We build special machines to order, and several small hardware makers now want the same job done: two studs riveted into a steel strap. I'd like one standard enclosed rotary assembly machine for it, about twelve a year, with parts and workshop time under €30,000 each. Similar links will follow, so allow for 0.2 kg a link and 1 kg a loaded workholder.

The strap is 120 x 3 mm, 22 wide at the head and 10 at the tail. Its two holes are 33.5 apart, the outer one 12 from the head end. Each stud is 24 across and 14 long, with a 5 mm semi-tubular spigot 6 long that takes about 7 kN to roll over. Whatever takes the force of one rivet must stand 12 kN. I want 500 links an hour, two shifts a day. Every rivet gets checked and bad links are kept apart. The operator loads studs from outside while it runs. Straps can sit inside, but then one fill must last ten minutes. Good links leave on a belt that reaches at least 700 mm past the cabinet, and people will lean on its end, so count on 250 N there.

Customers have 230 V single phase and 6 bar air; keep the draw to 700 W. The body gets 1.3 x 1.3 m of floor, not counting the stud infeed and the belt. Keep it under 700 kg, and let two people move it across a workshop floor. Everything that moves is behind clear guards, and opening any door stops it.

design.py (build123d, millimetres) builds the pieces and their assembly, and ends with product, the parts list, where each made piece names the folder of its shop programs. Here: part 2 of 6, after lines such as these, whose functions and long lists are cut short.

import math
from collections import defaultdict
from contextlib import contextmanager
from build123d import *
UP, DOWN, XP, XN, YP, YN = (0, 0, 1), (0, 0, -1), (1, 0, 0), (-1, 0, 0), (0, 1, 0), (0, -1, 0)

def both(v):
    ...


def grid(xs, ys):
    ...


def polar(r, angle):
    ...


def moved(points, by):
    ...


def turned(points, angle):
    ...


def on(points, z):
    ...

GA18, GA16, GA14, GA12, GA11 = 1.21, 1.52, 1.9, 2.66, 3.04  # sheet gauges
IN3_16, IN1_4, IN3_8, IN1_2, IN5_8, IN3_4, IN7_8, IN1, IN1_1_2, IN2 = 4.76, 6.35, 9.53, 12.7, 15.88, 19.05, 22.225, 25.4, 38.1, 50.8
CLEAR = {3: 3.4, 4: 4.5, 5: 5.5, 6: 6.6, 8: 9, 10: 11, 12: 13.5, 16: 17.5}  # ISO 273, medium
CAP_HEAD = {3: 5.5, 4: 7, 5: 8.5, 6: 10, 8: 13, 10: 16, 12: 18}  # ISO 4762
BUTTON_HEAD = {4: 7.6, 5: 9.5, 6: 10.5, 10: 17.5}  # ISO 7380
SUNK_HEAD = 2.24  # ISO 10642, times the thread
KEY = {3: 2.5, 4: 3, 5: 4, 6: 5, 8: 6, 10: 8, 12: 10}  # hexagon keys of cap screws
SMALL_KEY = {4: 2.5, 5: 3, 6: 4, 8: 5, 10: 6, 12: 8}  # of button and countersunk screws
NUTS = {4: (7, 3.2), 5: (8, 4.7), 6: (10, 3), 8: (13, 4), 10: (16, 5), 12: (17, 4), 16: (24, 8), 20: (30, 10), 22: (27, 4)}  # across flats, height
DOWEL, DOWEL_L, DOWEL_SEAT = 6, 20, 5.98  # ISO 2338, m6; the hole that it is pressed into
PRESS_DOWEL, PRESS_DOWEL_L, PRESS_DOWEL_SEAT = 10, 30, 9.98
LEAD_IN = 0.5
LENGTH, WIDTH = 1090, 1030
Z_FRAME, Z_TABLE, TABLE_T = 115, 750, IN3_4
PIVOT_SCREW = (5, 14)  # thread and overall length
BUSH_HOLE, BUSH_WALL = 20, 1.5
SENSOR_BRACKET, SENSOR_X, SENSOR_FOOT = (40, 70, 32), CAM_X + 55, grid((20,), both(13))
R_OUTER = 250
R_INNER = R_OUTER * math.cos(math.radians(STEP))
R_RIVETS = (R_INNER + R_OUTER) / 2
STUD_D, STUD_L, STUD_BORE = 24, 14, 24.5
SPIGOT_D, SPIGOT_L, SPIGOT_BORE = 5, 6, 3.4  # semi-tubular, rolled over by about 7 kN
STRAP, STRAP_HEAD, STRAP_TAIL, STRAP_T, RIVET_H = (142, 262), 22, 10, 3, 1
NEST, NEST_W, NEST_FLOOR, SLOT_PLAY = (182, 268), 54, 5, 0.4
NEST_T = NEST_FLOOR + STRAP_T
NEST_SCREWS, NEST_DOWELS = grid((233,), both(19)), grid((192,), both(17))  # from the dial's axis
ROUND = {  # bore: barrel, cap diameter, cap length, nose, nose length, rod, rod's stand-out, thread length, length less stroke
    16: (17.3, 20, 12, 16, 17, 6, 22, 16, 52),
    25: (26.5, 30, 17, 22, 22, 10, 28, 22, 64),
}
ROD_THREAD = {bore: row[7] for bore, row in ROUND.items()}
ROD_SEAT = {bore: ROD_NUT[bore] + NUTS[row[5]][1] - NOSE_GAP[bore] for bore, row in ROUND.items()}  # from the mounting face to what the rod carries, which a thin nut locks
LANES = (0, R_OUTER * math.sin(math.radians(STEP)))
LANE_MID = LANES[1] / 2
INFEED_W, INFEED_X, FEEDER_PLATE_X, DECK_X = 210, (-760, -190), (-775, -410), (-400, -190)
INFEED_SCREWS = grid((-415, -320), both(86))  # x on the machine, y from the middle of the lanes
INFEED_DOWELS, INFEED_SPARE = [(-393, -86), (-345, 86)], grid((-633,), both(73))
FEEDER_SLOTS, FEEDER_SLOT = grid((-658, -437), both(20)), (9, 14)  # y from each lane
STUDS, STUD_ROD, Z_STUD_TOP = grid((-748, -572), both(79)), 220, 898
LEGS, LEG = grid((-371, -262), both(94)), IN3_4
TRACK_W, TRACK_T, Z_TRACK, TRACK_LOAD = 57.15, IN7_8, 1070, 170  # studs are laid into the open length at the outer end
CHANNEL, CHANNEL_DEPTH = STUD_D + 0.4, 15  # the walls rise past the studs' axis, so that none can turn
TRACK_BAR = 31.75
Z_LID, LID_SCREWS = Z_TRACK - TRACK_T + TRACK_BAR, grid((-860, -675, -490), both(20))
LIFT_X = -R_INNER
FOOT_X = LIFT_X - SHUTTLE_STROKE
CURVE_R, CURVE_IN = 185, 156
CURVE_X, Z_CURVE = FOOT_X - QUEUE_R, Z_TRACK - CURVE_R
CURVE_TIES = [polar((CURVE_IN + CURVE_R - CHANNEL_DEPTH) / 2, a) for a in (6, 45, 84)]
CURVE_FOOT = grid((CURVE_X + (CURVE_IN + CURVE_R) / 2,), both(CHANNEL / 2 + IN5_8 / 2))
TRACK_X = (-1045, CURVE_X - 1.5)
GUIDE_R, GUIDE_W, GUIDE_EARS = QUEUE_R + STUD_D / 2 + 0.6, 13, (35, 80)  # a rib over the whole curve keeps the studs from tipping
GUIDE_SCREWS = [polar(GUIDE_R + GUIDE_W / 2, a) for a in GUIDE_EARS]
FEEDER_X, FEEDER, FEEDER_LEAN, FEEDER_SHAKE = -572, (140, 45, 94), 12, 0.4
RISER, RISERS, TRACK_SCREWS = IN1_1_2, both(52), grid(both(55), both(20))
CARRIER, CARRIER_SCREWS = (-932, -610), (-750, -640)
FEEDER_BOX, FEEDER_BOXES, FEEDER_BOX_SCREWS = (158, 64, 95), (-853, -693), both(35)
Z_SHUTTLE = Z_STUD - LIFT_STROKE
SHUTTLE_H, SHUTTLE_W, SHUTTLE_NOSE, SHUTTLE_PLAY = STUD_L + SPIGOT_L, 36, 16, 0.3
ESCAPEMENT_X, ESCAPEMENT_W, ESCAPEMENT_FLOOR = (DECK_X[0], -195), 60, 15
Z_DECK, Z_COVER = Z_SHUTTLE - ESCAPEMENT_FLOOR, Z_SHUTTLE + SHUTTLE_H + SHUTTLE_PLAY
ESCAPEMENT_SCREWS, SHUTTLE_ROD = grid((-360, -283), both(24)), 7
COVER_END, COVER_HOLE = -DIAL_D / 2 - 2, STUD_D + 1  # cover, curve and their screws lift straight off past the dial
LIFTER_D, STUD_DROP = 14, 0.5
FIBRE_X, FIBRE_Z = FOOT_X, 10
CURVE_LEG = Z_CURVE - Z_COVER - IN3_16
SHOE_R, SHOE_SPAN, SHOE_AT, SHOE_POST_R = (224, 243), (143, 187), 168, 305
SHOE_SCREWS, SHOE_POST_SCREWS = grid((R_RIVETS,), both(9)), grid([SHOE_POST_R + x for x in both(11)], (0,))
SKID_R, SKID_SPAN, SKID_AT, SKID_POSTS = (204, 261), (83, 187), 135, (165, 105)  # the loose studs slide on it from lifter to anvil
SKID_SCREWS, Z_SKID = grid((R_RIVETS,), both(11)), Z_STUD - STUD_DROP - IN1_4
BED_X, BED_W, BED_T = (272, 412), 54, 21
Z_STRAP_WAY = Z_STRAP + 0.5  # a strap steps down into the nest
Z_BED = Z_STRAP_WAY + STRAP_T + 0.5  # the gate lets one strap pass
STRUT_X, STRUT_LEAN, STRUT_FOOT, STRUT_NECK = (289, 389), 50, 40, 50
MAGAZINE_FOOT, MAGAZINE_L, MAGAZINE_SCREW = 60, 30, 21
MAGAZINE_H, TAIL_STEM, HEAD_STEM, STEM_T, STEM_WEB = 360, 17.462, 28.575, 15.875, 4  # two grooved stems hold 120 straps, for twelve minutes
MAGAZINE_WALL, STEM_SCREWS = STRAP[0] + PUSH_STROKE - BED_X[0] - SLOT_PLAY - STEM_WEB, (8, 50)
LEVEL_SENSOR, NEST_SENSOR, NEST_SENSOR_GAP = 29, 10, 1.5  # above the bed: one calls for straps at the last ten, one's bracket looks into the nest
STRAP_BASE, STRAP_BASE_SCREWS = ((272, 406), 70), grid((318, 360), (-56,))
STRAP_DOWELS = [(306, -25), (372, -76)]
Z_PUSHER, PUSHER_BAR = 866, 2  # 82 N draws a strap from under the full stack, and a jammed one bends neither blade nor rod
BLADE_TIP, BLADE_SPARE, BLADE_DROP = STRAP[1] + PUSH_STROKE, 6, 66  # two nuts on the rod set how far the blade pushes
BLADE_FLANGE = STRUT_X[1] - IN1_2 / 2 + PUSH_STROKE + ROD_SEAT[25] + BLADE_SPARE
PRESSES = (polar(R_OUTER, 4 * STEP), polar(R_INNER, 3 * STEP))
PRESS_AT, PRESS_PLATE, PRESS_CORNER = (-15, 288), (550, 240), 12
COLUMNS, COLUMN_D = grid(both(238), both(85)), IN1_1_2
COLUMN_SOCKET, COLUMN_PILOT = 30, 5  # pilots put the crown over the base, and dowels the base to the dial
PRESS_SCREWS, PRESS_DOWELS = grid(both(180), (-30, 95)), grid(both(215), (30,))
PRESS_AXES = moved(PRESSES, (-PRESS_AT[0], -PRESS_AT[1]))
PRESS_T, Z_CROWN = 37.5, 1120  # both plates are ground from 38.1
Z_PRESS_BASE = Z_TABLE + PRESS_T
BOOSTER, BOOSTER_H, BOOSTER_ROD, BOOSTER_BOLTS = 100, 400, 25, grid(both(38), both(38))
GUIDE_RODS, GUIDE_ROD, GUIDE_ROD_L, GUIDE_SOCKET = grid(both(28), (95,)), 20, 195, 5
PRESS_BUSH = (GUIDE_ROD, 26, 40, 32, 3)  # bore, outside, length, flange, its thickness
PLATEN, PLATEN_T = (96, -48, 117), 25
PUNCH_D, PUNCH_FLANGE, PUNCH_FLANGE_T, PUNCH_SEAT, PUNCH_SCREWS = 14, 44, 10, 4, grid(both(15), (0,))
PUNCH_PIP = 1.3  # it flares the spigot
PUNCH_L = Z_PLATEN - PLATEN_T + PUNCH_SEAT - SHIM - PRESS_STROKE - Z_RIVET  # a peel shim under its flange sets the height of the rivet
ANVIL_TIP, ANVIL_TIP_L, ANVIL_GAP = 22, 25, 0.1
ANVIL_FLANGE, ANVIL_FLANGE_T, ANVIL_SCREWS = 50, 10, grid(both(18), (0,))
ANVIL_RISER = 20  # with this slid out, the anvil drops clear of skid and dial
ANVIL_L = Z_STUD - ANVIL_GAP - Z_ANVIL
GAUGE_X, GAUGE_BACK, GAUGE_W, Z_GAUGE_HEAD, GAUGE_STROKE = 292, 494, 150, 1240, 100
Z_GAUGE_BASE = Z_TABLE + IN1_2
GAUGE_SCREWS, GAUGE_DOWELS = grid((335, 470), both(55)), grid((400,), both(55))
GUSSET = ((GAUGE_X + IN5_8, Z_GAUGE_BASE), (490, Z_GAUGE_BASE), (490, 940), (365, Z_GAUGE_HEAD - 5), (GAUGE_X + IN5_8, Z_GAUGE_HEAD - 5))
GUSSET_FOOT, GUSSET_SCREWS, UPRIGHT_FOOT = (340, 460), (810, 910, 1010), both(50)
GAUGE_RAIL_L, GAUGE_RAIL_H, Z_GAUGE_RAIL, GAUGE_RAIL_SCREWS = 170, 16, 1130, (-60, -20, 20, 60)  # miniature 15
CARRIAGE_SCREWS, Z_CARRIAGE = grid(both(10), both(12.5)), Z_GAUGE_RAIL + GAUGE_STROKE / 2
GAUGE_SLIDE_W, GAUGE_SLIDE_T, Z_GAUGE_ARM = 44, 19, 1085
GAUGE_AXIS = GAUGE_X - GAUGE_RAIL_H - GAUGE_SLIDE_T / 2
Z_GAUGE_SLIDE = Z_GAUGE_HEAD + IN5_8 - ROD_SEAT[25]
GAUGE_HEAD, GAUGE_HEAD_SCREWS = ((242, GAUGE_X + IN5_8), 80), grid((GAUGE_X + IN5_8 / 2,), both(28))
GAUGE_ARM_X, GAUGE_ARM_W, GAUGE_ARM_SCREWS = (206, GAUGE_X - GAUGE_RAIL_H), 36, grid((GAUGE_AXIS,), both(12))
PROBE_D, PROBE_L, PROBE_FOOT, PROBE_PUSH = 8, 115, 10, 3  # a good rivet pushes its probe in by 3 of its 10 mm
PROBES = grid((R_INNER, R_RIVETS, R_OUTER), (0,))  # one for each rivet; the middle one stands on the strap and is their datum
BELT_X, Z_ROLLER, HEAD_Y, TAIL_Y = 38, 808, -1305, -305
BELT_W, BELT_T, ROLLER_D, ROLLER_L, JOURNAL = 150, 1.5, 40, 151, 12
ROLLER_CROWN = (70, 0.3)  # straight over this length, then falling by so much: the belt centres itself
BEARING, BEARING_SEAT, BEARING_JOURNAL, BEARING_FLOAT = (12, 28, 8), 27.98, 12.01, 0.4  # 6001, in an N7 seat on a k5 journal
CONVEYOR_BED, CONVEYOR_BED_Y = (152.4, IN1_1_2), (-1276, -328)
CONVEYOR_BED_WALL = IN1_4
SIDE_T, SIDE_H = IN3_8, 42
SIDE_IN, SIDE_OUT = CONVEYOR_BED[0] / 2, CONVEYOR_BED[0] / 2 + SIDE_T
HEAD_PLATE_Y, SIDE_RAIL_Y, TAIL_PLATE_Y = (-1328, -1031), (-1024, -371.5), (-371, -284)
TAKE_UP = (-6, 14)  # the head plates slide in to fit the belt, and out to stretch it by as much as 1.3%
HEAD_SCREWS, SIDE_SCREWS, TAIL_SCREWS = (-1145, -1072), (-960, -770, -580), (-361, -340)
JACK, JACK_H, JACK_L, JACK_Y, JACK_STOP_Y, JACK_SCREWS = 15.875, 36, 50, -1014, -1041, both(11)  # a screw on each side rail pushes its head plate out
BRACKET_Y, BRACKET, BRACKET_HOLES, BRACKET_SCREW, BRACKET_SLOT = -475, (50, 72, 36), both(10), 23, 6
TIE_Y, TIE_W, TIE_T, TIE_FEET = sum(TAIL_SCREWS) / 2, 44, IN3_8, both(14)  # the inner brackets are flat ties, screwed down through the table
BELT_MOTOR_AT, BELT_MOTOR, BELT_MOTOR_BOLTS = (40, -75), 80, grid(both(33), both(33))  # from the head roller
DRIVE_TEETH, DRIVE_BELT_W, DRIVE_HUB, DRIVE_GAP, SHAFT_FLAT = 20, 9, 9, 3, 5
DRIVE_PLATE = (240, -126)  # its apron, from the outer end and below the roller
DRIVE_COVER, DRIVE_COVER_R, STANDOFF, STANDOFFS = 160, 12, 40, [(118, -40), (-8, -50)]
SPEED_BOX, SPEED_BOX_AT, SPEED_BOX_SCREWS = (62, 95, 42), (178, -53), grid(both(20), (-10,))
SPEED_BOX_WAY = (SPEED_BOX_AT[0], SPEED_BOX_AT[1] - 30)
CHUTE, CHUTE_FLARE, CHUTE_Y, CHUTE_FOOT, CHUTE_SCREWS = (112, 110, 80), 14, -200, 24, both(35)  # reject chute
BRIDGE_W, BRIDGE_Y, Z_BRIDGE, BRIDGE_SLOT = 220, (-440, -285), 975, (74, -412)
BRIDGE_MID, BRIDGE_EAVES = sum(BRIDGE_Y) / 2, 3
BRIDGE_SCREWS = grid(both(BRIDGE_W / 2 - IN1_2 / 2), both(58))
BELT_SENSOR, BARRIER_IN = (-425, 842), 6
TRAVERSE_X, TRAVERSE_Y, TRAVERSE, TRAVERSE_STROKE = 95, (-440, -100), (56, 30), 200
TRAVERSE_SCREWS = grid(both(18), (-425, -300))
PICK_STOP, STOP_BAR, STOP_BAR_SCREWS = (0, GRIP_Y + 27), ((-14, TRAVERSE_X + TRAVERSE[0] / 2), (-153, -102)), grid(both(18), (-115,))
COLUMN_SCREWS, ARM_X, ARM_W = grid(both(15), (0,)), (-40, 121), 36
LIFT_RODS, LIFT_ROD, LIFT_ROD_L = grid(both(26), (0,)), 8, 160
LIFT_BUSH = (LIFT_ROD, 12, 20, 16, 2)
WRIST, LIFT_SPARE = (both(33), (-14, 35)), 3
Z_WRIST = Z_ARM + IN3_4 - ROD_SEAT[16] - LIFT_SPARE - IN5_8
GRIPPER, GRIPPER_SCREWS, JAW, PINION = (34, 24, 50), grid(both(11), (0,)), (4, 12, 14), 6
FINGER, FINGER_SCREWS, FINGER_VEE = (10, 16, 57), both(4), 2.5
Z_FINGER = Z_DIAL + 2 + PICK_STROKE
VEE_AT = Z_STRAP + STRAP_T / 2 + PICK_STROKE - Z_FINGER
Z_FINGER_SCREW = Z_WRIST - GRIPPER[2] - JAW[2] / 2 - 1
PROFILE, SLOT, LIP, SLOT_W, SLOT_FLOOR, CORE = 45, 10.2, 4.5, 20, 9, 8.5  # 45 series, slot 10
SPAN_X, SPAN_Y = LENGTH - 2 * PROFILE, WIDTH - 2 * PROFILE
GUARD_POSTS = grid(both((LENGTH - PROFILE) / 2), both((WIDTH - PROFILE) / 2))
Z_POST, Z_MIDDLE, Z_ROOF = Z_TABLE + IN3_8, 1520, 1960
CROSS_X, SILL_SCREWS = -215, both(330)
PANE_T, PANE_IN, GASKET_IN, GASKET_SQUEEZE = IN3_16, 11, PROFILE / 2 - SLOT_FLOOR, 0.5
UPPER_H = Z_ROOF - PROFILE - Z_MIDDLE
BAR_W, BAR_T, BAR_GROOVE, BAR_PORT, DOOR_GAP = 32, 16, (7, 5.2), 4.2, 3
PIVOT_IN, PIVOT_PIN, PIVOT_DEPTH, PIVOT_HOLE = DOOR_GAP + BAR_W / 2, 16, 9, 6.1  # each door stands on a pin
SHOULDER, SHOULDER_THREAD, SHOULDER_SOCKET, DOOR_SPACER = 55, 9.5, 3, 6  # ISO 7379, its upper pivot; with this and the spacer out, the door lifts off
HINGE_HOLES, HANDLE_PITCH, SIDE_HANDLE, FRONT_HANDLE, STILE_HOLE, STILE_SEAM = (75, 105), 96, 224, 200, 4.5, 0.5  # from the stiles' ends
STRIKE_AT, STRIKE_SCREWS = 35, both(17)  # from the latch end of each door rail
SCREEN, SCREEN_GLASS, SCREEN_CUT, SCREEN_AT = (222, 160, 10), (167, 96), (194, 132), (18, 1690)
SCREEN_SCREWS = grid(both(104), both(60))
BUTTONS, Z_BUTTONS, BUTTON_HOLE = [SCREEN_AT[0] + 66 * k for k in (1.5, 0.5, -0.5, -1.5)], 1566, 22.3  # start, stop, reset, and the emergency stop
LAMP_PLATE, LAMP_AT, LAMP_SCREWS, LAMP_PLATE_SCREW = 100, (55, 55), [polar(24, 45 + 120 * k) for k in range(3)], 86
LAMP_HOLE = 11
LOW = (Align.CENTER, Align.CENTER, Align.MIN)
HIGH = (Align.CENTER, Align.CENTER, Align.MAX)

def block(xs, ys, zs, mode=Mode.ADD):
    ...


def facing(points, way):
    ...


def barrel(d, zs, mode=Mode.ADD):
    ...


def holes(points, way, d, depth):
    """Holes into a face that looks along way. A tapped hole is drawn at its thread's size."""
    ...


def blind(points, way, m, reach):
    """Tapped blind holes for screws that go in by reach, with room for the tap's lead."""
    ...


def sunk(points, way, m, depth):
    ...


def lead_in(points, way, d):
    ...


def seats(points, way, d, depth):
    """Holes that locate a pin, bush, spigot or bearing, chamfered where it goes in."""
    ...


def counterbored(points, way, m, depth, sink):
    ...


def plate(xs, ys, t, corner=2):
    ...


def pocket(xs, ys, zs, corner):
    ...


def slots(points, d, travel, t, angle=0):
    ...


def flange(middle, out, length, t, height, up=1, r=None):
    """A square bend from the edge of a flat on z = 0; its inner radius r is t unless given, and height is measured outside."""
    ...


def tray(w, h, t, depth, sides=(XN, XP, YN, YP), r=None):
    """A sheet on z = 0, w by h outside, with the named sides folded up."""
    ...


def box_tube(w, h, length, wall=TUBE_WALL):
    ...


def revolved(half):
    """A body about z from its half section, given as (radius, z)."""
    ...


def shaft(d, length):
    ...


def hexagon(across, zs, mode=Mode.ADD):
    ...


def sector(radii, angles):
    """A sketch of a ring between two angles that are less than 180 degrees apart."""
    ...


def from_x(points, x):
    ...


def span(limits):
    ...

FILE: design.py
def make_nest():
    xs, head, tail = (NEST[0] - R_RIVETS, NEST[1] - R_RIVETS), (STRAP_HEAD + SLOT_PLAY) / 2, (STRAP_TAIL + SLOT_PLAY) / 2
    with BuildPart() as nest:
        plate(xs, both(NEST_W / 2), NEST_T, 4)
        with BuildSketch(Plane.XY.offset(NEST_FLOOR)):
            half = [(xs[0], tail), (R_INNER - R_RIVETS, tail), (R_INNER - R_RIVETS, head), (xs[1] - 3, head), (xs[1], head + 1)]  # a lead-in at the mouth
            Polygon(*[(x, -y) for x, y in half], *half[::-1], align=None)
        extrude(amount=STRAP_T, mode=Mode.SUBTRACT)
        holes(on(from_x([(R_INNER, 0), (R_OUTER, 0)], R_RIVETS), NEST_T), UP, STUD_BORE, NEST_T)
        holes(on(from_x(NEST_DOWELS, R_RIVETS), NEST_T), UP, DOWEL, NEST_T)
        lead_in(on(from_x(NEST_DOWELS, R_RIVETS), 0), DOWN, DOWEL)
        sunk(on(from_x(NEST_SCREWS, R_RIVETS), NEST_T), UP, 5, NEST_T)
    return nest.part


# ================================================================ infeed; each plate's origin lies under the lifters' line or the feeders' middle
LIFTERS = [(LIFT_X, y - LANE_MID) for y in LANES]


def make_infeed_plate():
    t = IN1_2
    with BuildPart() as base:
        plate([x - LIFT_X for x in INFEED_X], both(INFEED_W / 2), t)
        holes(on(from_x(INFEED_SCREWS, LIFT_X), t), UP, CLEAR[8], t)
        seats(on(from_x(INFEED_DOWELS, LIFT_X), 0), DOWN, DOWEL, t)
        holes(on(from_x(INFEED_SPARE, LIFT_X), t), UP, CLEAR[16], t)
        holes(on(from_x(STUDS + LIFTERS, LIFT_X), t), UP, 16, t)
        holes(on(from_x(LEGS, LIFT_X), t), UP, 6, t)
    return base.part


def make_post_block(w, h, length, points, m):
    """A length of bar with clearance holes along it: legs, risers and the unloader's column."""
    with BuildPart() as post:
        Box(w, h, length, align=LOW)
        holes(on(points, length), UP, CLEAR[m], length)
    return post.part


def make_deck():
    t = IN1_2
    with BuildPart() as deck:
        plate([x - LIFT_X for x in DECK_X], both(INFEED_W / 2), t)
        sunk(on(from_x(LEGS, LIFT_X), t), UP, 6, t)
        holes(on(from_x(LIFTERS, LIFT_X), t), UP, LIFTER_D + 2, t)
        for y in LANES:
            holes(on(moved(ESCAPEMENT_SCREWS, (-LIFT_X, y - LANE_MID)), t), UP, 5, t)
        posts = turned(SHOE_POST_SCREWS, SHOE_AT) + turned(SKID_SCREWS, SKID_POSTS[0])
        holes(on(moved(posts, (-LIFT_X, -LANE_MID)), t), UP, CLEAR[6], t)
    return deck.part


def make_escapement_block():
    h = Z_COVER - Z_DECK
    back, front = [x - LIFT_X for x in ESCAPEMENT_X]
    nose = ROUND[16][4]
    with BuildPart() as body:
        block((back, front), both(ESCAPEMENT_W / 2), (0, h))
        pocket((back + nose, front - 4), both(SHUTTLE_W / 2), (ESCAPEMENT_FLOOR, h), 4.5)
        holes([(0, 0, ESCAPEMENT_FLOOR)], UP, LIFTER_D, ESCAPEMENT_FLOOR)
        holes(on(from_x(ESCAPEMENT_SCREWS, LIFT_X), h), UP, CLEAR[5], h)
        holes([(back, 0, ESCAPEMENT_FLOOR + SHUTTLE_ROD)], XN, 16, nose + 6)
        for way in (YN, YP):
            holes([(FIBRE_X - LIFT_X, way[1] * ESCAPEMENT_W / 2, ESCAPEMENT_FLOOR + FIBRE_Z)], way, 6, (ESCAPEMENT_W - SHUTTLE_W) / 2)
    return body.part


def make_shuttle():
    back, w = ESCAPEMENT_X[0] + ROD_SEAT[16] - FOOT_X, SHUTTLE_W - SHUTTLE_PLAY
    with BuildPart() as shuttle:
        plate((back, SHUTTLE_NOSE), both(w / 2), SHUTTLE_H, 5)
        holes([(0, 0, SHUTTLE_H)], UP, STUD_BORE, SHUTTLE_H)
        blind([(back, 0, SHUTTLE_ROD)], XN, 6, ROD_THREAD[16])
        holes([(0, -w / 2, FIBRE_Z)], YN, 4.5, w)  # the fibre sensor looks through here
    return shuttle.part


def make_escapement_cover():
    t = IN3_16
    with BuildPart() as cover:
        plate([x - LIFT_X for x in (ESCAPEMENT_X[0], COVER_END)], both(ESCAPEMENT_W / 2), t)
        holes([(FOOT_X - LIFT_X, 0, t)], UP, COVER_HOLE, t)
        holes(on(from_x(ESCAPEMENT_SCREWS, LIFT_X), t), UP, CLEAR[5], t)
        sunk(on(from_x(CURVE_FOOT, LIFT_X), 0), DOWN, 5, t)
    return cover.part


def make_lifter_pin():
    with BuildPart() as pin:
        shaft(LIFTER_D - 0.1, Z_SHUTTLE - STUD_DROP - Z_TABLE - ROD_SEAT[16])
        blind([(0, 0, 0)], DOWN, 6, ROD_THREAD[16])
    return pin.part


def curve(radii, t):
    extrude(sector(radii, (0, 90)), amount=t)
    block(radii, (-CURVE_LEG, 0), (0, t))


def make_curve_core():
    with BuildPart() as core:
        curve((CURVE_IN, CURVE_R - CHANNEL_DEPTH), CHANNEL)
        holes(on(CURVE_TIES, CHANNEL), UP, CLEAR[5], CHANNEL)
    return core.part


def make_curve_cheek(tapped):
    t = IN5_8
    with BuildPart() as cheek:
        curve((CURVE_IN, CURVE_R), t)
        if tapped:
            with BuildSketch():
                for angle, screw in zip(GUIDE_EARS, GUIDE_SCREWS):
                    SlotCenterPoint(polar(CURVE_R + 4, angle), screw, GUIDE_W)
            extrude(amount=t)
            holes(on(CURVE_TIES + GUIDE_SCREWS, t), UP, 5, t)
        else:
            sunk(on(CURVE_TIES, t), UP, 5, t)
        blind([(CURVE_FOOT[0][0] - CURVE_X, -CURVE_LEG, t / 2)], YN, 5, 12)
    return cheek.part


def make_curve_guide():
    """About the curve's centre; its back is cut off where it passes the dial."""
    t = IN1_2
    with BuildPart() as guide:
        curve((GUIDE_R, GUIDE_R + GUIDE_W), t)
        block((COVER_END - CURVE_X, GUIDE_R + GUIDE_W), (-CURVE_LEG, CURVE_R), (0, t), Mode.SUBTRACT)
        holes(on(GUIDE_SCREWS, t), UP, CLEAR[5], t)
    return guide.part


def make_track():
    """Its overhang rings at 140 Hz empty and 110 Hz full, over twice the feeder's 50 Hz."""
    xs, floor = [x - FEEDER_X for x in TRACK_X], TRACK_T - CHANNEL_DEPTH
    with BuildPart() as track:
        block(xs, both(TRACK_W / 2), (0, TRACK_BAR))
        block((xs[0], xs[0] + TRACK_LOAD), both(TRACK_W / 2), (TRACK_T, TRACK_BAR), Mode.SUBTRACT)
        block(xs, both(CHANNEL / 2), (floor, TRACK_BAR), Mode.SUBTRACT)
        counterbored(on(TRACK_SCREWS, TRACK_BAR), UP, 5, TRACK_BAR, 7)
        blind(on(from_x(LID_SCREWS, FEEDER_X), TRACK_BAR), UP, 4, 9)
    return track.part


def make_track_lid():
    with BuildPart() as lid:
        plate((TRACK_X[0] + TRACK_LOAD - FEEDER_X, TRACK_X[1] - FEEDER_X), both(TRACK_W / 2), GA11)
        sunk(on(from_x(LID_SCREWS, FEEDER_X), GA11), UP, 4, GA11)
    return lid.part


def make_feeder_plate():
    t = IN1_2
    with BuildPart() as shelf:
        plate([x - FEEDER_X for x in FEEDER_PLATE_X], both(INFEED_W / 2), t)
        holes(on(from_x(STUDS, FEEDER_X), t), UP, CLEAR[16], t)
        holes(on(grid(RISERS, both(LANE_MID)), t), UP, CLEAR[6], t)
        for y in both(LANE_MID):
            slots(moved(FEEDER_SLOTS, (-FEEDER_X, y)), *FEEDER_SLOT, t, 90)
        holes([(x - FEEDER_X, 0, t) for x in CARRIER_SCREWS], UP, CLEAR[6], t)
    return shelf.part


def make_carrier():
    with BuildPart() as bar:
        block((0, span(CARRIER)), both(IN2 / 2), (0, IN7_8))
        holes([(x - CARRIER[0], 0, IN7_8) for x in CARRIER_SCREWS], UP, 6, IN7_8)
        sunk([(x + dx - CARRIER[0], 0, 0) for x in FEEDER_BOXES for dx in FEEDER_BOX_SCREWS], DOWN, 5, IN7_8)
    return bar.part


def make_shoe():
    with BuildPart() as shoe:
        with BuildSketch() as outline:
            with Locations((-R_RIVETS, 0)):
                add(sector(SHOE_R, [a - SHOE_AT for a in SHOE_SPAN]))
            fillet(outline.vertices(), 5)
        extrude(amount=IN1_4)
        holes(on(from_x(SHOE_SCREWS, R_RIVETS), IN1_4), UP, 5, IN1_4)
    return shoe.part


def make_shoe_arm():
    with BuildPart() as arm:
        plate((-11, SHOE_POST_R + IN1_1_2 / 2 - R_RIVETS), both(17), IN1_4, 4)
        holes(on(from_x(SHOE_SCREWS, R_RIVETS), IN1_4), UP, CLEAR[5], IN1_4)
        holes(on(from_x(SHOE_POST_SCREWS, R_RIVETS), IN1_4), UP, CLEAR[6], IN1_4)
    return arm.part


def make_tapped_post(h):
    """Under the shoe's arm, and under the skid."""
    ends = from_x(SHOE_POST_SCREWS, SHOE_POST_R)
    with BuildPart() as post:
        Box(IN1_1_2, IN1, h, align=LOW)
        blind(on(ends, h), UP, 6, 14)
        blind(on(ends, 0), DOWN, 6, 14)
    return post.part


def make_skid():
    """It lies in the dial's groove, its origin under the rivets' circle; each lifter and anvil has a notch from the nearer edge."""
    notches = [((LIFT_X, y), STUD_D + 1) for y in LANES] + [(axis, ANVIL_TIP + 1) for axis in PRESSES]
    with BuildPart() as skid:
        with BuildSketch() as outline:
            with Locations((-R_RIVETS, 0)):
                add(sector(SKID_R, [a - SKID_AT for a in SKID_SPAN]))
            fillet(outline.vertices(), 4)
        extrude(amount=IN1_4)
        for (x, y), w in notches:
            r, angle = math.hypot(x, y), math.degrees(math.atan2(y, x)) - SKID_AT
            slots(from_x([polar(r + math.copysign(w / 2, r - R_RIVETS), angle)], R_RIVETS), w, w, IN1_4, angle)
        for angle in SKID_POSTS:
            sunk(on(from_x(turned(SKID_SCREWS, angle - SKID_AT), R_RIVETS), IN1_4), UP, 6, IN1_4)
    return skid.part


# ================================================================ strap feeder
STRUT_SCREWS = [-STRUT_LEAN + y for y in both(10)]
STRUT_H = Z_BED - BED_T - Z_TABLE - IN3_8


def make_strap_base():
    (x0, x1), w = STRAP_BASE
    with BuildPart() as base:
        plate((0, x1 - x0), [y - STRUT_LEAN for y in both(w / 2)], IN3_8, 4)
        holes(on(from_x(STRAP_BASE_SCREWS, x0), IN3_8), UP, CLEAR[8], IN3_8)
        seats(on(from_x(STRAP_DOWELS, x0), 0), DOWN, DOWEL, IN3_8)
        sunk(on(from_x(grid(STRUT_X, STRUT_SCREWS), x0), 0), DOWN, 6, IN3_8)
    return base.part


def make_strut(carries_cylinder):
    w, neck, axis = BED_W / 2, STRUT_H - STRUT_NECK, Z_PUSHER - Z_TABLE - IN3_8
    left, right = [x - STRUT_LEAN for x in both(STRUT_FOOT / 2)]
    with BuildPart() as strut:
        with BuildSketch():
            Polygon((left, 0), (right, 0), (right, 20), (w, neck - 5), (w, STRUT_H), (-w, STRUT_H), (-w, neck), (left, 20), align=None)
        extrude(amount=IN1_2)
        if carries_cylinder:
            holes([(0, axis, IN1_2)], UP, ROUND[25][3], IN1_2)
        else:
            slots([(w, axis)], ROUND[25][0] + 2.5, 2 * w, IN1_2)
        blind([(x, 0, IN1_2 / 2) for x in STRUT_SCREWS], YN, 6, 11)
        blind([(x, STRUT_H, IN1_2 / 2) for x in both(MAGAZINE_SCREW)], YP, 6, 9)
    return strut.part


def make_strap_bed():
    length = span(BED_X)
    with BuildPart() as bed:
        block((0, length), both(BED_W / 2), (0, BED_T))
        block((0, length), both((STRAP_HEAD + SLOT_PLAY) / 2), (BED_T - Z_BED + Z_STRAP_WAY, BED_T), Mode.SUBTRACT)
        holes(on(from_x(grid(STRUT_X, both(MAGAZINE_SCREW)), BED_X[0]), BED_T), UP, CLEAR[6], BED_T)
    return bed.part


def magazine_guide(stem, screw):
    """It stands at an end of the bed, and a stem is screwed into its groove. Sizes count from the bed's end."""
    block(both(BED_W / 2), (0, MAGAZINE_FOOT), (0, MAGAZINE_L))
    block(both(stem / 2 + 0.1), (0, MAGAZINE_FOOT), (MAGAZINE_WALL, MAGAZINE_L), Mode.SUBTRACT)
    holes([(x, MAGAZINE_FOOT, screw) for x in both(MAGAZINE_SCREW)], YP, CLEAR[6], MAGAZINE_FOOT)
    holes([(0, y, 0) for y in STEM_SCREWS], DOWN, 4, MAGAZINE_WALL)


def make_tail_guide():
    with BuildPart() as guide:
        magazine_guide(TAIL_STEM, STRUT_X[0] - BED_X[0])
        blind([(x, NEST_SENSOR + y, 0) for y, x in SENSOR_FOOT], DOWN, 5, 9)
    return guide.part


def make_head_guide():
    with BuildPart() as guide:
        magazine_guide(HEAD_STEM, BED_X[1] - STRUT_X[1])
        holes([(0, LEVEL_SENSOR, 0)], DOWN, 12, MAGAZINE_WALL)
    return guide.part


def make_magazine_stem(w, strap_width, window):
    """Its groove holds one end of the stack; the level sensor looks through the window."""
    with BuildPart() as stem:
        block(both(w / 2), (0, MAGAZINE_H), (0, STEM_T))
        block(both(strap_width / 2 + SLOT_PLAY), (0, MAGAZINE_H), (STEM_WEB, STEM_T), Mode.SUBTRACT)
        sunk([(0, y, STEM_WEB) for y in STEM_SCREWS], UP, 4, STEM_WEB)
        if window:
            holes([(0, LEVEL_SENSOR, STEM_WEB)], UP, 12.5, STEM_WEB)
    return stem.part


def make_pusher_blade():
    t, length = GA12, BLADE_FLANGE + GA12 - BLADE_TIP
    with BuildPart() as blade:
        tray(length, STRAP_HEAD, t, BLADE_DROP, (XP,))
        holes([(length / 2, 0, Z_STRAP_WAY + t - Z_PUSHER)], XP, CLEAR[10], t)
    return blade.part


# ================================================================ press
def press_plate(t):
    with BuildSketch() as outline:
        Rectangle(*PRESS_PLATE)
        chamfer(outline.vertices(), PRESS_CORNER)
    extrude(outline.sketch, amount=t)


def make_press_base():
    t = PRESS_T
    with BuildPart() as base:
        press_plate(t)
        seats(on(COLUMNS, t), UP, COLUMN_SOCKET, COLUMN_PILOT + 1)
        sunk(on(COLUMNS, 0), DOWN, 12, t - COLUMN_PILOT - 1)
        seats(on(PRESS_DOWELS, 0), DOWN, PRESS_DOWEL, t)
        blind(on([point for axis in PRESS_AXES for point in moved(ANVIL_SCREWS, axis)], t), UP, 6, 14)
        sunk(on(moved(turned(SKID_SCREWS, SKID_POSTS[1]), (-PRESS_AT[0], -PRESS_AT[1])), 0), DOWN, 6, t)
        holes(on(PRESS_SCREWS, t), UP, CLEAR[10], t)
    return base.part


def make_press_crown():
    t = PRESS_T
    with BuildPart() as crown:
        press_plate(t)
        seats(on(COLUMNS, 0), DOWN, COLUMN_SOCKET, COLUMN_PILOT + 1)
        holes(on(COLUMNS, t), UP, CLEAR[12], t - COLUMN_PILOT - 1)
        for axis in PRESS_AXES:
            holes([(*axis, 0)], DOWN, BOOSTER_ROD + 7, t)
            holes(on(moved(BOOSTER_BOLTS, axis), t), UP, CLEAR[10], t)
            holes(on(moved(GUIDE_RODS, axis), 0), DOWN, PRESS_BUSH[1], t)
            lead_in(on(moved(GUIDE_RODS, axis), t), UP, PRESS_BUSH[1])
    return crown.part


def make_press_column():
    """Its shoulders bear on the plates' ground faces."""
    length, r, pilot = Z_CROWN - Z_PRESS_BASE, COLUMN_D / 2, COLUMN_SOCKET / 2 - 0.02
    foot = [(0, -COLUMN_PILOT), (pilot - LEAD_IN, -COLUMN_PILOT), (pilot, LEAD_IN - COLUMN_PILOT), (pilot, 0), (r - LEAD_IN, 0), (r, LEAD_IN)]
    with BuildPart() as column:
        revolved(foot + [(x, length - z) for x, z in foot[::-1]])
        blind([(0, 0, length + COLUMN_PILOT)], UP, 12, 28)
        blind([(0, 0, -COLUMN_PILOT)], DOWN, 12, 28)
    return column.part


def make_sleeve(d, length, m):
    with BuildPart() as sleeve:
        shaft(d, length)
        holes([(0, 0, length)], UP, CLEAR[m], length)
    return sleeve.part


def make_platen():
    t = PLATEN_T
    with BuildPart() as platen:
        with BuildSketch() as outline:
            with Locations((0, (PLATEN[1] + PLATEN[2]) / 2)):
                Rectangle(PLATEN[0], PLATEN[2] - PLATEN[1])
            chamfer(outline.vertices(), 6)
        extrude(amount=t)
        holes([(0, 0, t)], UP, 12, t)
        seats(on(GUIDE_RODS, t), UP, GUIDE_ROD, GUIDE_SOCKET)
        holes(on(GUIDE_RODS, t), UP, CLEAR[8], t)
        seats([(0, 0, 0)], DOWN, PUNCH_FLANGE, PUNCH_SEAT)
        blind(on(PUNCH_SCREWS, PUNCH_SEAT), DOWN, 5, 10)
    return platen.part


def make_punch():
    r, tip, t = PUNCH_FLANGE / 2 - 0.1, PUNCH_D / 2, PUNCH_FLANGE_T
    pip = [(SPIGOT_D / 2, PUNCH_L), (SPIGOT_D / 2 - PUNCH_PIP, PUNCH_L + PUNCH_PIP), (0, PUNCH_L + PUNCH_PIP)]
    with BuildPart() as punch:
        revolved([(0, 0), (r - LEAD_IN, 0), (r, LEAD_IN), (r, t), (tip + 2, t), (tip, t + 2), (tip, PUNCH_L - 1), (tip - 1, PUNCH_L), *pip])
        holes(on(PUNCH_SCREWS, t), UP, CLEAR[5], t)
    return punch.part


def make_anvil():
    r, tip, t = ANVIL_FLANGE / 2, ANVIL_TIP / 2, ANVIL_FLANGE_T
    with BuildPart() as anvil:
        revolved([(0, 0), (r - LEAD_IN, 0), (r, LEAD_IN), (r, t), (tip + 1.5, t), (tip, t + 1.5), (tip, ANVIL_L - 1), (tip - 1, ANVIL_L), (0, ANVIL_L)])
        holes(on(ANVIL_SCREWS, t), UP, CLEAR[6], t)
    return anvil.part


def make_anvil_riser():
    with BuildPart() as riser:
        shaft(IN2, ANVIL_RISER)
        holes(on(ANVIL_SCREWS, ANVIL_RISER), UP, CLEAR[6], ANVIL_RISER)
    return riser.part


# ================================================================ gauge; origins lie in the upright's front face, the gusset's in its back face
GAUGE_BASE_SCREWS = grid((GAUGE_X + IN5_8 / 2,), UPRIGHT_FOOT) + grid(GUSSET_FOOT, (0,))


def make_gauge_base():
    with BuildPart() as base:
        plate((0, GAUGE_BACK - GAUGE_X), both(GAUGE_W / 2), IN1_2)
        holes(on(from_x(GAUGE_SCREWS, GAUGE_X), IN1_2), UP, CLEAR[8], IN1_2)
        seats(on(from_x(GAUGE_DOWELS, GAUGE_X), 0), DOWN, DOWEL, IN1_2)
        sunk(on(from_x(GAUGE_BASE_SCREWS, GAUGE_X), 0), DOWN, 6, IN1_2)
    return base.part


def make_gauge_upright():
    t, h = IN5_8, Z_GAUGE_HEAD - Z_GAUGE_BASE
    with BuildPart() as upright:
        block(both(GAUGE_W / 2), (0, h), (0, t))
        sunk([(0, z - Z_GAUGE_BASE, 0) for z in GUSSET_SCREWS], DOWN, 6, t)
        blind([(0, Z_GAUGE_RAIL + z - Z_GAUGE_BASE, 0) for z in GAUGE_RAIL_SCREWS], DOWN, 3, 7)
        blind([(x, 0, t / 2) for x in UPRIGHT_FOOT], YN, 6, 13)
        blind([(y, h, t / 2) for _, y in GAUGE_HEAD_SCREWS], YP, 6, 15)
    return upright.part


def make_gauge_gusset():
    t = IN5_8
    with BuildPart() as gusset:
        with BuildSketch():
            Polygon(*moved(GUSSET, [-v for v in GUSSET[0]]), align=None)
        extrude(amount=t)
        blind([(0, z - Z_GAUGE_BASE, t / 2) for z in GUSSET_SCREWS], XN, 6, 15)
        blind([(x - GUSSET[0][0], 0, t / 2) for x in GUSSET_FOOT], YN, 6, 13)
    return gusset.part


def make_gauge_head():
    xs, w = GAUGE_HEAD
    with BuildPart() as head:
        plate([x - GAUGE_X for x in xs], both(w / 2), IN5_8)
        holes([(GAUGE_AXIS - GAUGE_X, 0, IN5_8)], UP, ROUND[25][3], IN5_8)
        holes(on(from_x(GAUGE_HEAD_SCREWS, GAUGE_X), IN5_8), UP, CLEAR[6], IN5_8)
    return head.part

def make_gauge_slide():
    t, h = GAUGE_SLIDE_T, Z_GAUGE_SLIDE - Z_GAUGE_ARM
    with BuildPart() as slide:
        block((0, h), both(GAUGE_SLIDE_W / 2), (0, t))
        counterbored(on(moved(CARRIAGE_SCREWS, (Z_CARRIAGE - Z_GAUGE_ARM, 0)), t), UP, 3, t, 6.5)
        blind([(h, 0, t / 2)], XP, 10, ROD_THREAD[25])
        blind([(0, y, t / 2) for _, y in GAUGE_ARM_SCREWS], XN, 5, 13)
    return slide.part


def make_gauge_arm():
    half, probes = GAUGE_ARM_W / 2, from_x(PROBES, R_RIVETS)
    with BuildPart() as arm:
        plate([x - R_RIVETS for x in GAUGE_ARM_X], both(half), IN1_2)
        seats(on(probes, IN1_2), UP, PROBE_D, IN1_2)
        holes(on(from_x(GAUGE_ARM_SCREWS, R_RIVETS), IN1_2), UP, CLEAR[5], IN1_2)
        holes([(x, -half, IN1_2 / 2) for x, _ in probes], YN, 4, half - PROBE_D / 2 + 1)
    return arm.part


# ================================================================ conveyor; in the side plates x runs along the belt and z = 0 is the inner face
BRACKET_BOLTS = [BRACKET_Y + y for y in BRACKET_HOLES]


def make_conveyor_bed():
    with BuildPart() as bed:
        box_tube(*CONVEYOR_BED, span(CONVEYOR_BED_Y), CONVEYOR_BED_WALL)
        for way in (XN, XP):
            for m, ys in ((5, SIDE_SCREWS), (6, (*HEAD_SCREWS, *TAIL_SCREWS, *BRACKET_BOLTS))):
                holes([(way[0] * SIDE_IN, 0, y - CONVEYOR_BED_Y[0]) for y in ys], way, m, CONVEYOR_BED_WALL)
    return bed.part


def make_side_rail():
    with BuildPart() as side:
        block((0, span(SIDE_RAIL_Y)), both(SIDE_H / 2), (0, SIDE_T))
        sunk([(y - SIDE_RAIL_Y[0], 0, SIDE_T) for y in SIDE_SCREWS], UP, 5, SIDE_T)
        holes([(y - SIDE_RAIL_Y[0], 0, SIDE_T) for y in BRACKET_BOLTS], UP, CLEAR[6], SIDE_T)
        holes([(JACK_Y - SIDE_RAIL_Y[0], y, SIDE_T) for y in JACK_SCREWS], UP, 5, SIDE_T)
    return side.part


def bearing_seat():
    seats([(0, 0, 0)], DOWN, BEARING_SEAT, BEARING[2] + BEARING_FLOAT)
    holes([(0, 0, 0)], DOWN, 23, SIDE_T)


def make_tail_plate():
    with BuildPart() as side:
        plate([y - TAIL_Y for y in TAIL_PLATE_Y], both(SIDE_H / 2), SIDE_T, 3)
        bearing_seat()
        holes([(y - TAIL_Y, 0, SIDE_T) for y in TAIL_SCREWS], UP, CLEAR[6], SIDE_T)
    return side.part


TAKE_UP_SLOTS = [(y + sum(TAKE_UP) / 2 - HEAD_Y, 0) for y in HEAD_SCREWS]


def take_up():
    slots(TAKE_UP_SLOTS, CLEAR[6], span(TAKE_UP), SIDE_T)
    holes([(JACK_STOP_Y - HEAD_Y, y, SIDE_T) for y in JACK_SCREWS], UP, 5, SIDE_T)


def make_jack_block(tapped):
    with BuildPart() as jack:
        Box(JACK, JACK_H, JACK, align=LOW)
        holes([(0, y, JACK) for y in JACK_SCREWS], UP, CLEAR[5], JACK)
        if tapped:
            holes([(JACK / 2, 0, JACK / 2)], XP, 6, JACK)
    return jack.part


def make_head_plate():
    with BuildPart() as side:
        plate([y - HEAD_Y for y in HEAD_PLATE_Y], both(SIDE_H / 2), SIDE_T, 3)
        bearing_seat()
        take_up()
    return side.part


def make_drive_plate():
    """As the head plate, with an apron for motor, cover and speed controller; its y points down."""
    (x0, x1), t = [y - HEAD_Y for y in HEAD_PLATE_Y], SIDE_T

    def hanging(points):
        return [(x, -z, t) for x, z in points]

    with BuildPart() as side:
        with BuildSketch() as outline:
            Polygon((x0, -SIDE_H / 2), (x1, -SIDE_H / 2), (x1, SIDE_H / 2), (x0 + DRIVE_PLATE[0], SIDE_H / 2), (x0 + DRIVE_PLATE[0], -DRIVE_PLATE[1]), (x0, -DRIVE_PLATE[1]), align=None)
            fillet(outline.vertices(), 3)
        extrude(amount=t)
        bearing_seat()
        take_up()
        holes(hanging([BELT_MOTOR_AT]), UP, 20, t)
        holes(hanging(moved(BELT_MOTOR_BOLTS, BELT_MOTOR_AT)), UP, 7, t)  # the motor shifts in these to tension its belt
        holes(hanging(STANDOFFS), UP, 4, t)
        holes(hanging(moved(SPEED_BOX_SCREWS, SPEED_BOX_AT)), UP, CLEAR[4], t)
        holes(hanging([SPEED_BOX_WAY]), UP, BUSH_HOLE, t)  # cables to the speed controller
    return side.part


def make_roller(stub):
    """stub: how far the journal at +z stands out of its side plate, for the pulley."""
    r, j, collar, end = ROLLER_D / 2, BEARING_JOURNAL / 2, 8, SIDE_IN + BEARING[2]
    rim, top, slip = r - ROLLER_CROWN[1], SIDE_OUT + stub, JOURNAL / 2 - 0.01
    half = [(r, ROLLER_CROWN[0] / 2), (rim, ROLLER_L / 2 - LEAD_IN), (rim - LEAD_IN, ROLLER_L / 2), (collar, ROLLER_L / 2), (collar, SIDE_IN), (j, SIDE_IN)]
    plain = [(j, end - LEAD_IN), (j - LEAD_IN, end), (0, end)]
    driven = [(j, end), (slip, end + LEAD_IN), (slip, top - LEAD_IN), (slip - LEAD_IN, top), (0, top)]
    with BuildPart() as roller:
        revolved([*[(x, -z) for x, z in (half + plain)[::-1]], *half, *(driven if stub else plain)])
        if stub:
            block((SHAFT_FLAT, j), both(j), (SIDE_OUT + DRIVE_GAP, top), Mode.SUBTRACT)
    return roller.part


def make_conveyor_bracket():
    """The overhang presses the screws into the ends of its slots."""
    w, h, foot = BRACKET
    with BuildPart() as bracket:
        tray(w, h, IN3_16, foot, (YN,))
        slots(grid(BRACKET_HOLES, (Z_ROLLER - Z_TABLE - h / 2 + BRACKET_SLOT / 2,)), CLEAR[6], BRACKET_SLOT, IN3_16, 90)
        holes([(0, -h / 2, BRACKET_SCREW)], YN, CLEAR[8], IN3_16)
    return bracket.part


def make_conveyor_tie():
    """The overhang pulls it straight up: 2.9 kN if someone sits on the belt's end."""
    foot = Z_TABLE - Z_ROLLER
    with BuildPart() as tie:
        block(both(TIE_W / 2), (foot, BRACKET[1] + foot), (0, TIE_T))
        sunk([(y - TIE_Y, 0, TIE_T) for y in TAIL_SCREWS], UP, 6, TIE_T)
        blind([(x, foot, TIE_T / 2) for x in TIE_FEET], YN, 6, 16)
    return tie.part


COVER_H = SIDE_H / 2 - DRIVE_PLATE[1]
COVER_AT = (HEAD_PLATE_Y[0] - HEAD_Y + DRIVE_COVER / 2, SIDE_H / 2 - COVER_H / 2)


def make_drive_cover():
    with BuildPart() as cover:
        plate(both(DRIVE_COVER / 2), both(COVER_H / 2), GA18, DRIVE_COVER_R)
        holes([(x - COVER_AT[0], z - COVER_AT[1], GA18) for x, z in STANDOFFS], UP, CLEAR[4], GA18)
    return cover.part


BAND_W, BAND_GAP = STANDOFF - 0.3, 0.4


def make_cover_band():
    """The drive cover's rim: its top lies on z = 0, and its ends meet in the middle of the opposite side."""
    with BuildPart() as band:
        with BuildSketch(Plane.XZ):
            with Locations((0, COVER_H / 2)):
                RectangleRounded(DRIVE_COVER, COVER_H, DRIVE_COVER_R)
                RectangleRounded(DRIVE_COVER - 2 * GA18, COVER_H - 2 * GA18, DRIVE_COVER_R - GA18, mode=Mode.SUBTRACT)
            with Locations((0, COVER_H)):
                Rectangle(BAND_GAP, 4 * GA18, mode=Mode.SUBTRACT)
        extrude(amount=BAND_W / 2, both=True)
    return band.part


def make_reject_chute():
    (w, h, depth), t = CHUTE, GA18
    root, side = (w / 2 - 2 * t, 4 * t), polar(h - 4 * t, 90 - CHUTE_FLARE)
    half = [(root[0], 2 * t), root, (root[0] + side[0], root[1] + side[1])]
    with BuildPart() as chute:
        with BuildSketch():
            Polygon(*half, *[(-x, y) for x, y in half[::-1]], align=None)
        extrude(amount=t)
        for s in both(1):
            out = polar(1, -CHUTE_FLARE)
            flange((s * (root[0] + side[0] / 2), root[1] + side[1] / 2), (s * out[0], out[1], 0), h - 4 * t, t, depth)
        flange((0, 2 * t), YN, 2 * root[0], t, CHUTE_FOOT + t, up=-1)
        holes([(x, 0, 10 - CHUTE_FOOT) for x in CHUTE_SCREWS], YN, CLEAR[5], t)
    return chute.part


# ================================================================ unloader
def make_bridge_wall():
    t, h = IN1_2, Z_BRIDGE - Z_TABLE
    ends = sorted({y for _, y in BRIDGE_SCREWS})
    with BuildPart() as wall:
        block(both(span(BRIDGE_Y) / 2), (0, h), (0, t))
        holes([(BELT_SENSOR[0] - BRIDGE_MID, BELT_SENSOR[1] - Z_TABLE, t)], UP, 12.3, t)  # light barrier: the belt is full
        blind([(x, 0, t / 2) for x in ends], YN, 6, 12)
        blind([(x, h, t / 2) for x in ends], YP, 6, 13)
        seats([(0, 0, t / 2)], YN, DOWEL, DOWEL_L / 2 + 3)
    return wall.part


def make_bridge_top():
    t, half = IN1_2, span(BRIDGE_Y) / 2
    with BuildPart() as top:
        plate(both(BRIDGE_W / 2 + BRIDGE_EAVES), both(half), t)
        pocket([x - BELT_X for x in both(BRIDGE_SLOT[0] / 2)], (BRIDGE_SLOT[1] - BRIDGE_MID, 2 * half), (0, t), 8)  # the gripper passes here
        sunk(on(BRIDGE_SCREWS, t), UP, 6, t)
        holes(on(moved(TRAVERSE_SCREWS, (TRAVERSE_X - BELT_X, -BRIDGE_MID)), t), UP, CLEAR[5], t)
    return top.part


def make_stop_bar():
    """Under the traverse's end; its origin lies under the stop screw."""
    t, origin = IN1_2, [-v for v in PICK_STOP]
    with BuildPart() as bar:
        plate(STOP_BAR[0], [y - PICK_STOP[1] for y in STOP_BAR[1]], t, 4)
        holes([(0, 0, t)], UP, 8, t)
        holes(on(moved(moved(STOP_BAR_SCREWS, (TRAVERSE_X, 0)), origin), t), UP, CLEAR[5], t)
    return bar.part


def make_unloader_arm():
    t = IN3_4
    with BuildPart() as arm:
        plate(ARM_X, both(ARM_W / 2), t, 4)
        holes([(0, 0, t)], UP, ROUND[16][3], t)
        seats(on(LIFT_RODS, t), UP, LIFT_BUSH[1], t)
        holes(on(moved(COLUMN_SCREWS, (TRAVERSE_X, 0)), t), UP, CLEAR[6], t)
    return arm.part


def make_wrist_plate():
    t = IN5_8
    with BuildPart() as wrist:
        plate(*WRIST, t, 4)
        holes([(0, 0, t)], UP, 6, t)
        sunk(on(GRIPPER_SCREWS, t), UP, 4, t)
        holes(on(LIFT_RODS, t), UP, CLEAR[4], t)  # the rods find their bushes before they are tightened
    return wrist.part


def make_finger():
    """It lies on its outer face; the rebate takes the gripper's jaw, and the vee the strap's edge."""
    t, w, length = FINGER
    seat = t - JAW[0]
    with BuildPart() as finger:
        block((0, length), both(w / 2), (0, t))
        block((Z_WRIST - GRIPPER[2] - JAW[2] - Z_FINGER, length), both(w / 2), (seat, t), Mode.SUBTRACT)
        with BuildSketch(Plane.XZ):
            Polygon((VEE_AT - FINGER_VEE, t), (VEE_AT, t - FINGER_VEE), (VEE_AT + FINGER_VEE, t), align=None)
        extrude(amount=w / 2, both=True, mode=Mode.SUBTRACT)
        holes([(Z_FINGER_SCREW - Z_FINGER, y, seat) for y in FINGER_SCREWS], UP, CLEAR[3], seat)
    return finger.part


# ================================================================ guard
def guard_section():
    half, web = PROFILE / 2, 2.5
    side = [(half + 1, SLOT / 2), (half - LIP, SLOT / 2), (half - LIP, SLOT_W / 2), (SLOT_W / 2 + web, SLOT_W / 2), (SLOT_FLOOR, SLOT_FLOOR - web)]
    with BuildSketch() as section:
        RectangleRounded(PROFILE, PROFILE, 3)
        with PolarLocations(0, 4):
            Polygon(*side, *[(x, -y) for x, y in side[::-1]], align=None, mode=Mode.SUBTRACT)
        with GridLocations(32.5, 32.5, 2, 2):
            Rectangle(7.5, 7.5, mode=Mode.SUBTRACT)
        Circle(CORE / 2, mode=Mode.SUBTRACT)
    return section.sketch


def profile(length):
    extrude(guard_section(), amount=length)


def tapped_ends(length, m, reach):
    blind([(0, 0, 0)], DOWN, m, reach)
    blind([(0, 0, length)], UP, m, reach)


def pivot_holes(length, depth):
    """Down from a rail's upper face."""
    points = [(PROFILE / 2, (PROFILE - BAR_T) / 2, z) for z in (PIVOT_IN, length - PIVOT_IN)]
    seats(points, XP, PIVOT_HOLE, depth)
    with facing([(x - depth, y, z) for x, y, z in points], XP):
        Cone(0, PIVOT_HOLE / 2, 0.3 * PIVOT_HOLE, align=HIGH, mode=Mode.SUBTRACT)  # the drill's point


def make_guard_post():
    length = Z_ROOF - Z_POST
    levels = [z - PROFILE / 2 - Z_POST for z in (Z_MIDDLE, Z_ROOF)]
    with BuildPart() as post:
        profile(length)
        blind([(0, 0, 0)], DOWN, 10, 22)
        for way in (XP, YP):  # the key reaches the rails' screws through these
            holes([(way[0] * PROFILE / 2, way[1] * PROFILE / 2, z) for z in levels], way, 7.5, PROFILE)
    return post.part


def make_post_shoe():
    with BuildPart() as shoe:
        plate(both(PROFILE / 2), both(PROFILE / 2), IN3_8, 3)
        holes([(0, 0, IN3_8)], UP, CLEAR[10], IN3_8)
    return shoe.part


def make_guard_rail(length):
    with BuildPart() as rail:
        profile(length)
        tapped_ends(length, 10, 21)
    return rail.part


def make_middle_rail(length, takes_cross_rail):
    with BuildPart() as rail:
        profile(length)
        tapped_ends(length, 10, 21)
        pivot_holes(length, PROFILE)
        if takes_cross_rail:
            holes([(0, PROFILE / 2, length / 2 + x) for x in both(CROSS_X)], YP, 7.5, PROFILE)
    return rail.part


def make_sill(length):
    with BuildPart() as sill:
        profile(length)
        pivot_holes(length, 10)
        holes([(PROFILE / 2, 0, length / 2 + x) for x in SILL_SCREWS], XP, CLEAR[6], PROFILE)
    return sill.part


def door_section():
    with BuildSketch() as section:
        RectangleRounded(BAR_W, BAR_T, 1)
        with Locations((BAR_W / 2, 0)):
            Rectangle(2 * BAR_GROOVE[0], BAR_GROOVE[1], mode=Mode.SUBTRACT)
        with Locations((-8.75, 0)):
            Rectangle(7.5, 10, mode=Mode.SUBTRACT)
        Circle(BAR_PORT / 2, mode=Mode.SUBTRACT)
    return section.sketch


def door_bar(length, screws=()):
    """The door profile along z with its groove toward +x; screws: where it is countersunk from the back."""
    extrude(door_section(), amount=length)
    if screws:
        sunk([(-BAR_W / 2, 0, z) for z in screws], XN, 5, BAR_W)


def face_holes(zs, d):
    holes([(0, BAR_T / 2, z) for z in zs], YP, d, BAR_T)


def stile_seams(length):
    return (BAR_W, length - BAR_W)


def stile(length):
    """Its corner blocks are one with it, and their seams are scored."""
    door_bar(length, (BAR_W / 2, length - BAR_W / 2))
    with BuildSketch(Plane.YZ) as seams:
        with Locations(*grid(both(BAR_T / 2), stile_seams(length))):
            RegularPolygon(STILE_SEAM, 4)
    extrude(seams.sketch, amount=BAR_W, both=True, mode=Mode.SUBTRACT)


def make_hinge_stile(length):
    with BuildPart() as bar:
        stile(length)
        face_holes([*HINGE_HOLES, *[length - z for z in HINGE_HOLES]], STILE_HOLE)
        seats([(0, 0, 0)], DOWN, DOWEL_SEAT, PIVOT_DEPTH)
        seats([(0, 0, length)], UP, DOWEL, SHOULDER_SOCKET)
        blind([(0, 0, length - SHOULDER_SOCKET)], UP, 5, SHOULDER_THREAD)
    return bar.part


def make_latch_stile(length, handle):
    with BuildPart() as bar:
        stile(length)
        face_holes((length - handle, length - handle - HANDLE_PITCH), STILE_HOLE)
    return bar.part


def make_door_rail(length):
    with BuildPart() as rail:
        door_bar(length)
        tapped_ends(length, 5, 13)
        face_holes([length - STRIKE_AT + z for z in STRIKE_SCREWS], 4)
    return rail.part


def mitre(z, rising):
    """Cuts the bar off at 45 degrees through (0, 0, z), so that its grooved edge is the longer."""
    with facing([(0, 0, z)], (-1, 0, rising)):
        Box(3 * BAR_W, 3 * BAR_W, BAR_W, align=LOW, mode=Mode.SUBTRACT)


def make_notch_upright(length):
    corner = length + BAR_W / 2
    with BuildPart() as upright:
        door_bar(length + BAR_W, (BAR_W / 2,))
        blind([(0, 0, length + BAR_W)], UP, 5, BAR_W / 2 + 14)
        mitre(corner, 1)
    return upright.part


def make_notch_bar(length):
    with BuildPart() as bar:
        door_bar(length)
        sunk([(BAR_W / 2, 0, BAR_W / 2)], XP, 5, BAR_W)
        blind([(0, 0, length)], UP, 5, 14)
        mitre(BAR_W / 2, -1)
    return bar.part


def make_door_pane(w, h, notch=None):
    edge = BAR_W - BAR_GROOVE[0] + 0.5
    with BuildPart() as pane:
        plate((edge, w - edge), (edge, h - edge), PANE_T)
        if notch:
            x, y = notch
            block((x - edge, w), (0, y + edge), (0, PANE_T), Mode.SUBTRACT)
            pocket((x - edge, x), (y, y + BAR_W + 1), (0, PANE_T), 4)  # clears the mitre's screw
    return pane.part


def upper_pane(w, h):
    plate(both(w / 2 + PANE_IN), both(h / 2 + PANE_IN), PANE_T)


def make_upper_pane(w):
    with BuildPart() as pane:
        upper_pane(w, UPPER_H)
    return pane.part


def on_screen_pane(points):
    return [(-y, z - Z_MIDDLE - UPPER_H / 2) for y, z in points]


def make_screen_pane():
    x, y = on_screen_pane([SCREEN_AT])[0]
    with BuildPart() as pane:
        upper_pane(SPAN_Y, UPPER_H)
        pocket([x + v for v in both(SCREEN_CUT[0] / 2)], [y + v for v in both(SCREEN_CUT[1] / 2)], (0, PANE_T), 4)
        holes(on(moved(SCREEN_SCREWS, (x, y)), PANE_T), UP, CLEAR[4], PANE_T)
        holes(on(on_screen_pane(grid(BUTTONS, (Z_BUTTONS,))), PANE_T), UP, BUTTON_HOLE, PANE_T)
    return pane.part


def make_roof_pane():
    with BuildPart() as pane:
        upper_pane(SPAN_X, SPAN_Y)
        for x, y in GUARD_POSTS:
            pocket([x + v for v in both(PROFILE / 2 + 1.5)], [y + v for v in both(PROFILE / 2 + 1.5)], (0, PANE_T), 4)
        holes([(LAMP_AT[0] - LENGTH / 2, LAMP_AT[1] - WIDTH / 2, PANE_T)], UP, 10, PANE_T)
    return pane.part


LAMP_PLATE_SCREWS = [(PROFILE / 2, LAMP_PLATE_SCREW), (LAMP_PLATE_SCREW, PROFILE / 2)]


def make_lamp_plate():
    t = IN1_4
    with BuildPart() as seat:
        with BuildSketch() as outline:
            Rectangle(LAMP_PLATE, LAMP_PLATE, align=Align.MIN)
            fillet(outline.vertices().sort_by_distance((0, 0, 0))[-1], LAMP_PLATE - LAMP_AT[0])
        extrude(amount=t)
        sunk(on(LAMP_PLATE_SCREWS, t), UP, 6, t)
        sunk(on(moved(LAMP_SCREWS, LAMP_AT), 0), DOWN, 4, t)
        holes([(*LAMP_AT, t)], UP, LAMP_HOLE, t)
    return seat.part


# ================================================================ standard parts
def make_cap_screw(m, length):
    r, head, edge = m / 2, CAP_HEAD[m] / 2, m / 10
    with BuildPart() as screw:
        revolved([(0, -length), (r - edge, -length), (r, edge - length), (r, 0), (head, 0), (head, m - edge), (head - edge, m), (0, m)])
        hexagon(KEY[m], (m / 2, m), Mode.SUBTRACT)
    return screw.part


def make_button_screw(m, length):
    r, head, top = m / 2, BUTTON_HEAD[m] / 2, 0.55 * m
    with BuildPart() as screw:
        with BuildSketch(Plane.XZ):
            with BuildLine():
                Polyline((0.4 * m, top), (0, top), (0, -length), (r, -length), (r, 0), (head, 0), (head, 0.08 * m))
                RadiusArc((0.4 * m, top), (head, 0.08 * m), head)
            make_face()
        revolve(axis=Axis.Z)
        hexagon(SMALL_KEY[m], (0.2 * m, top), Mode.SUBTRACT)
    return screw.part


def make_sunk_screw(m, length):
    r, head = m / 2, SUNK_HEAD * m / 2
    with BuildPart() as screw:
        revolved([(0, -length), (r, -length), (r, r - head), (head, 0), (0, 0)])
        hexagon(SMALL_KEY[m], (-0.4 * m, 0), Mode.SUBTRACT)
    return screw.part


def make_hexagon_screw(m, length):
    with BuildPart() as screw:
        barrel(m, (-length, 0))
        hexagon(NUTS[m][0], (0, 2 * m / 3))
    return screw.part


def make_set_screw(m, length):
    with BuildPart() as screw:
        barrel(m, (-length, 0))
        hexagon(m / 2, (-m / 2, 0), Mode.SUBTRACT)
    return screw.part


def make_pivot_screw():
    with BuildPart() as screw:
        barrel(CAP_HEAD[6], (0, 6))
        barrel(6, (-PIVOT_SCREW[0], 0))
        barrel(5, (-PIVOT_SCREW[1], 0))
        hexagon(KEY[6], (3, 6), Mode.SUBTRACT)
    return screw.part


def make_shoulder_screw():
    with BuildPart() as screw:
        barrel(10, (0, 4.5))
        barrel(DOWEL - 0.02, (-SHOULDER, 0))
        barrel(5, (-SHOULDER - SHOULDER_THREAD, 0))
        hexagon(3, (2, 4.5), Mode.SUBTRACT)
    return screw.part
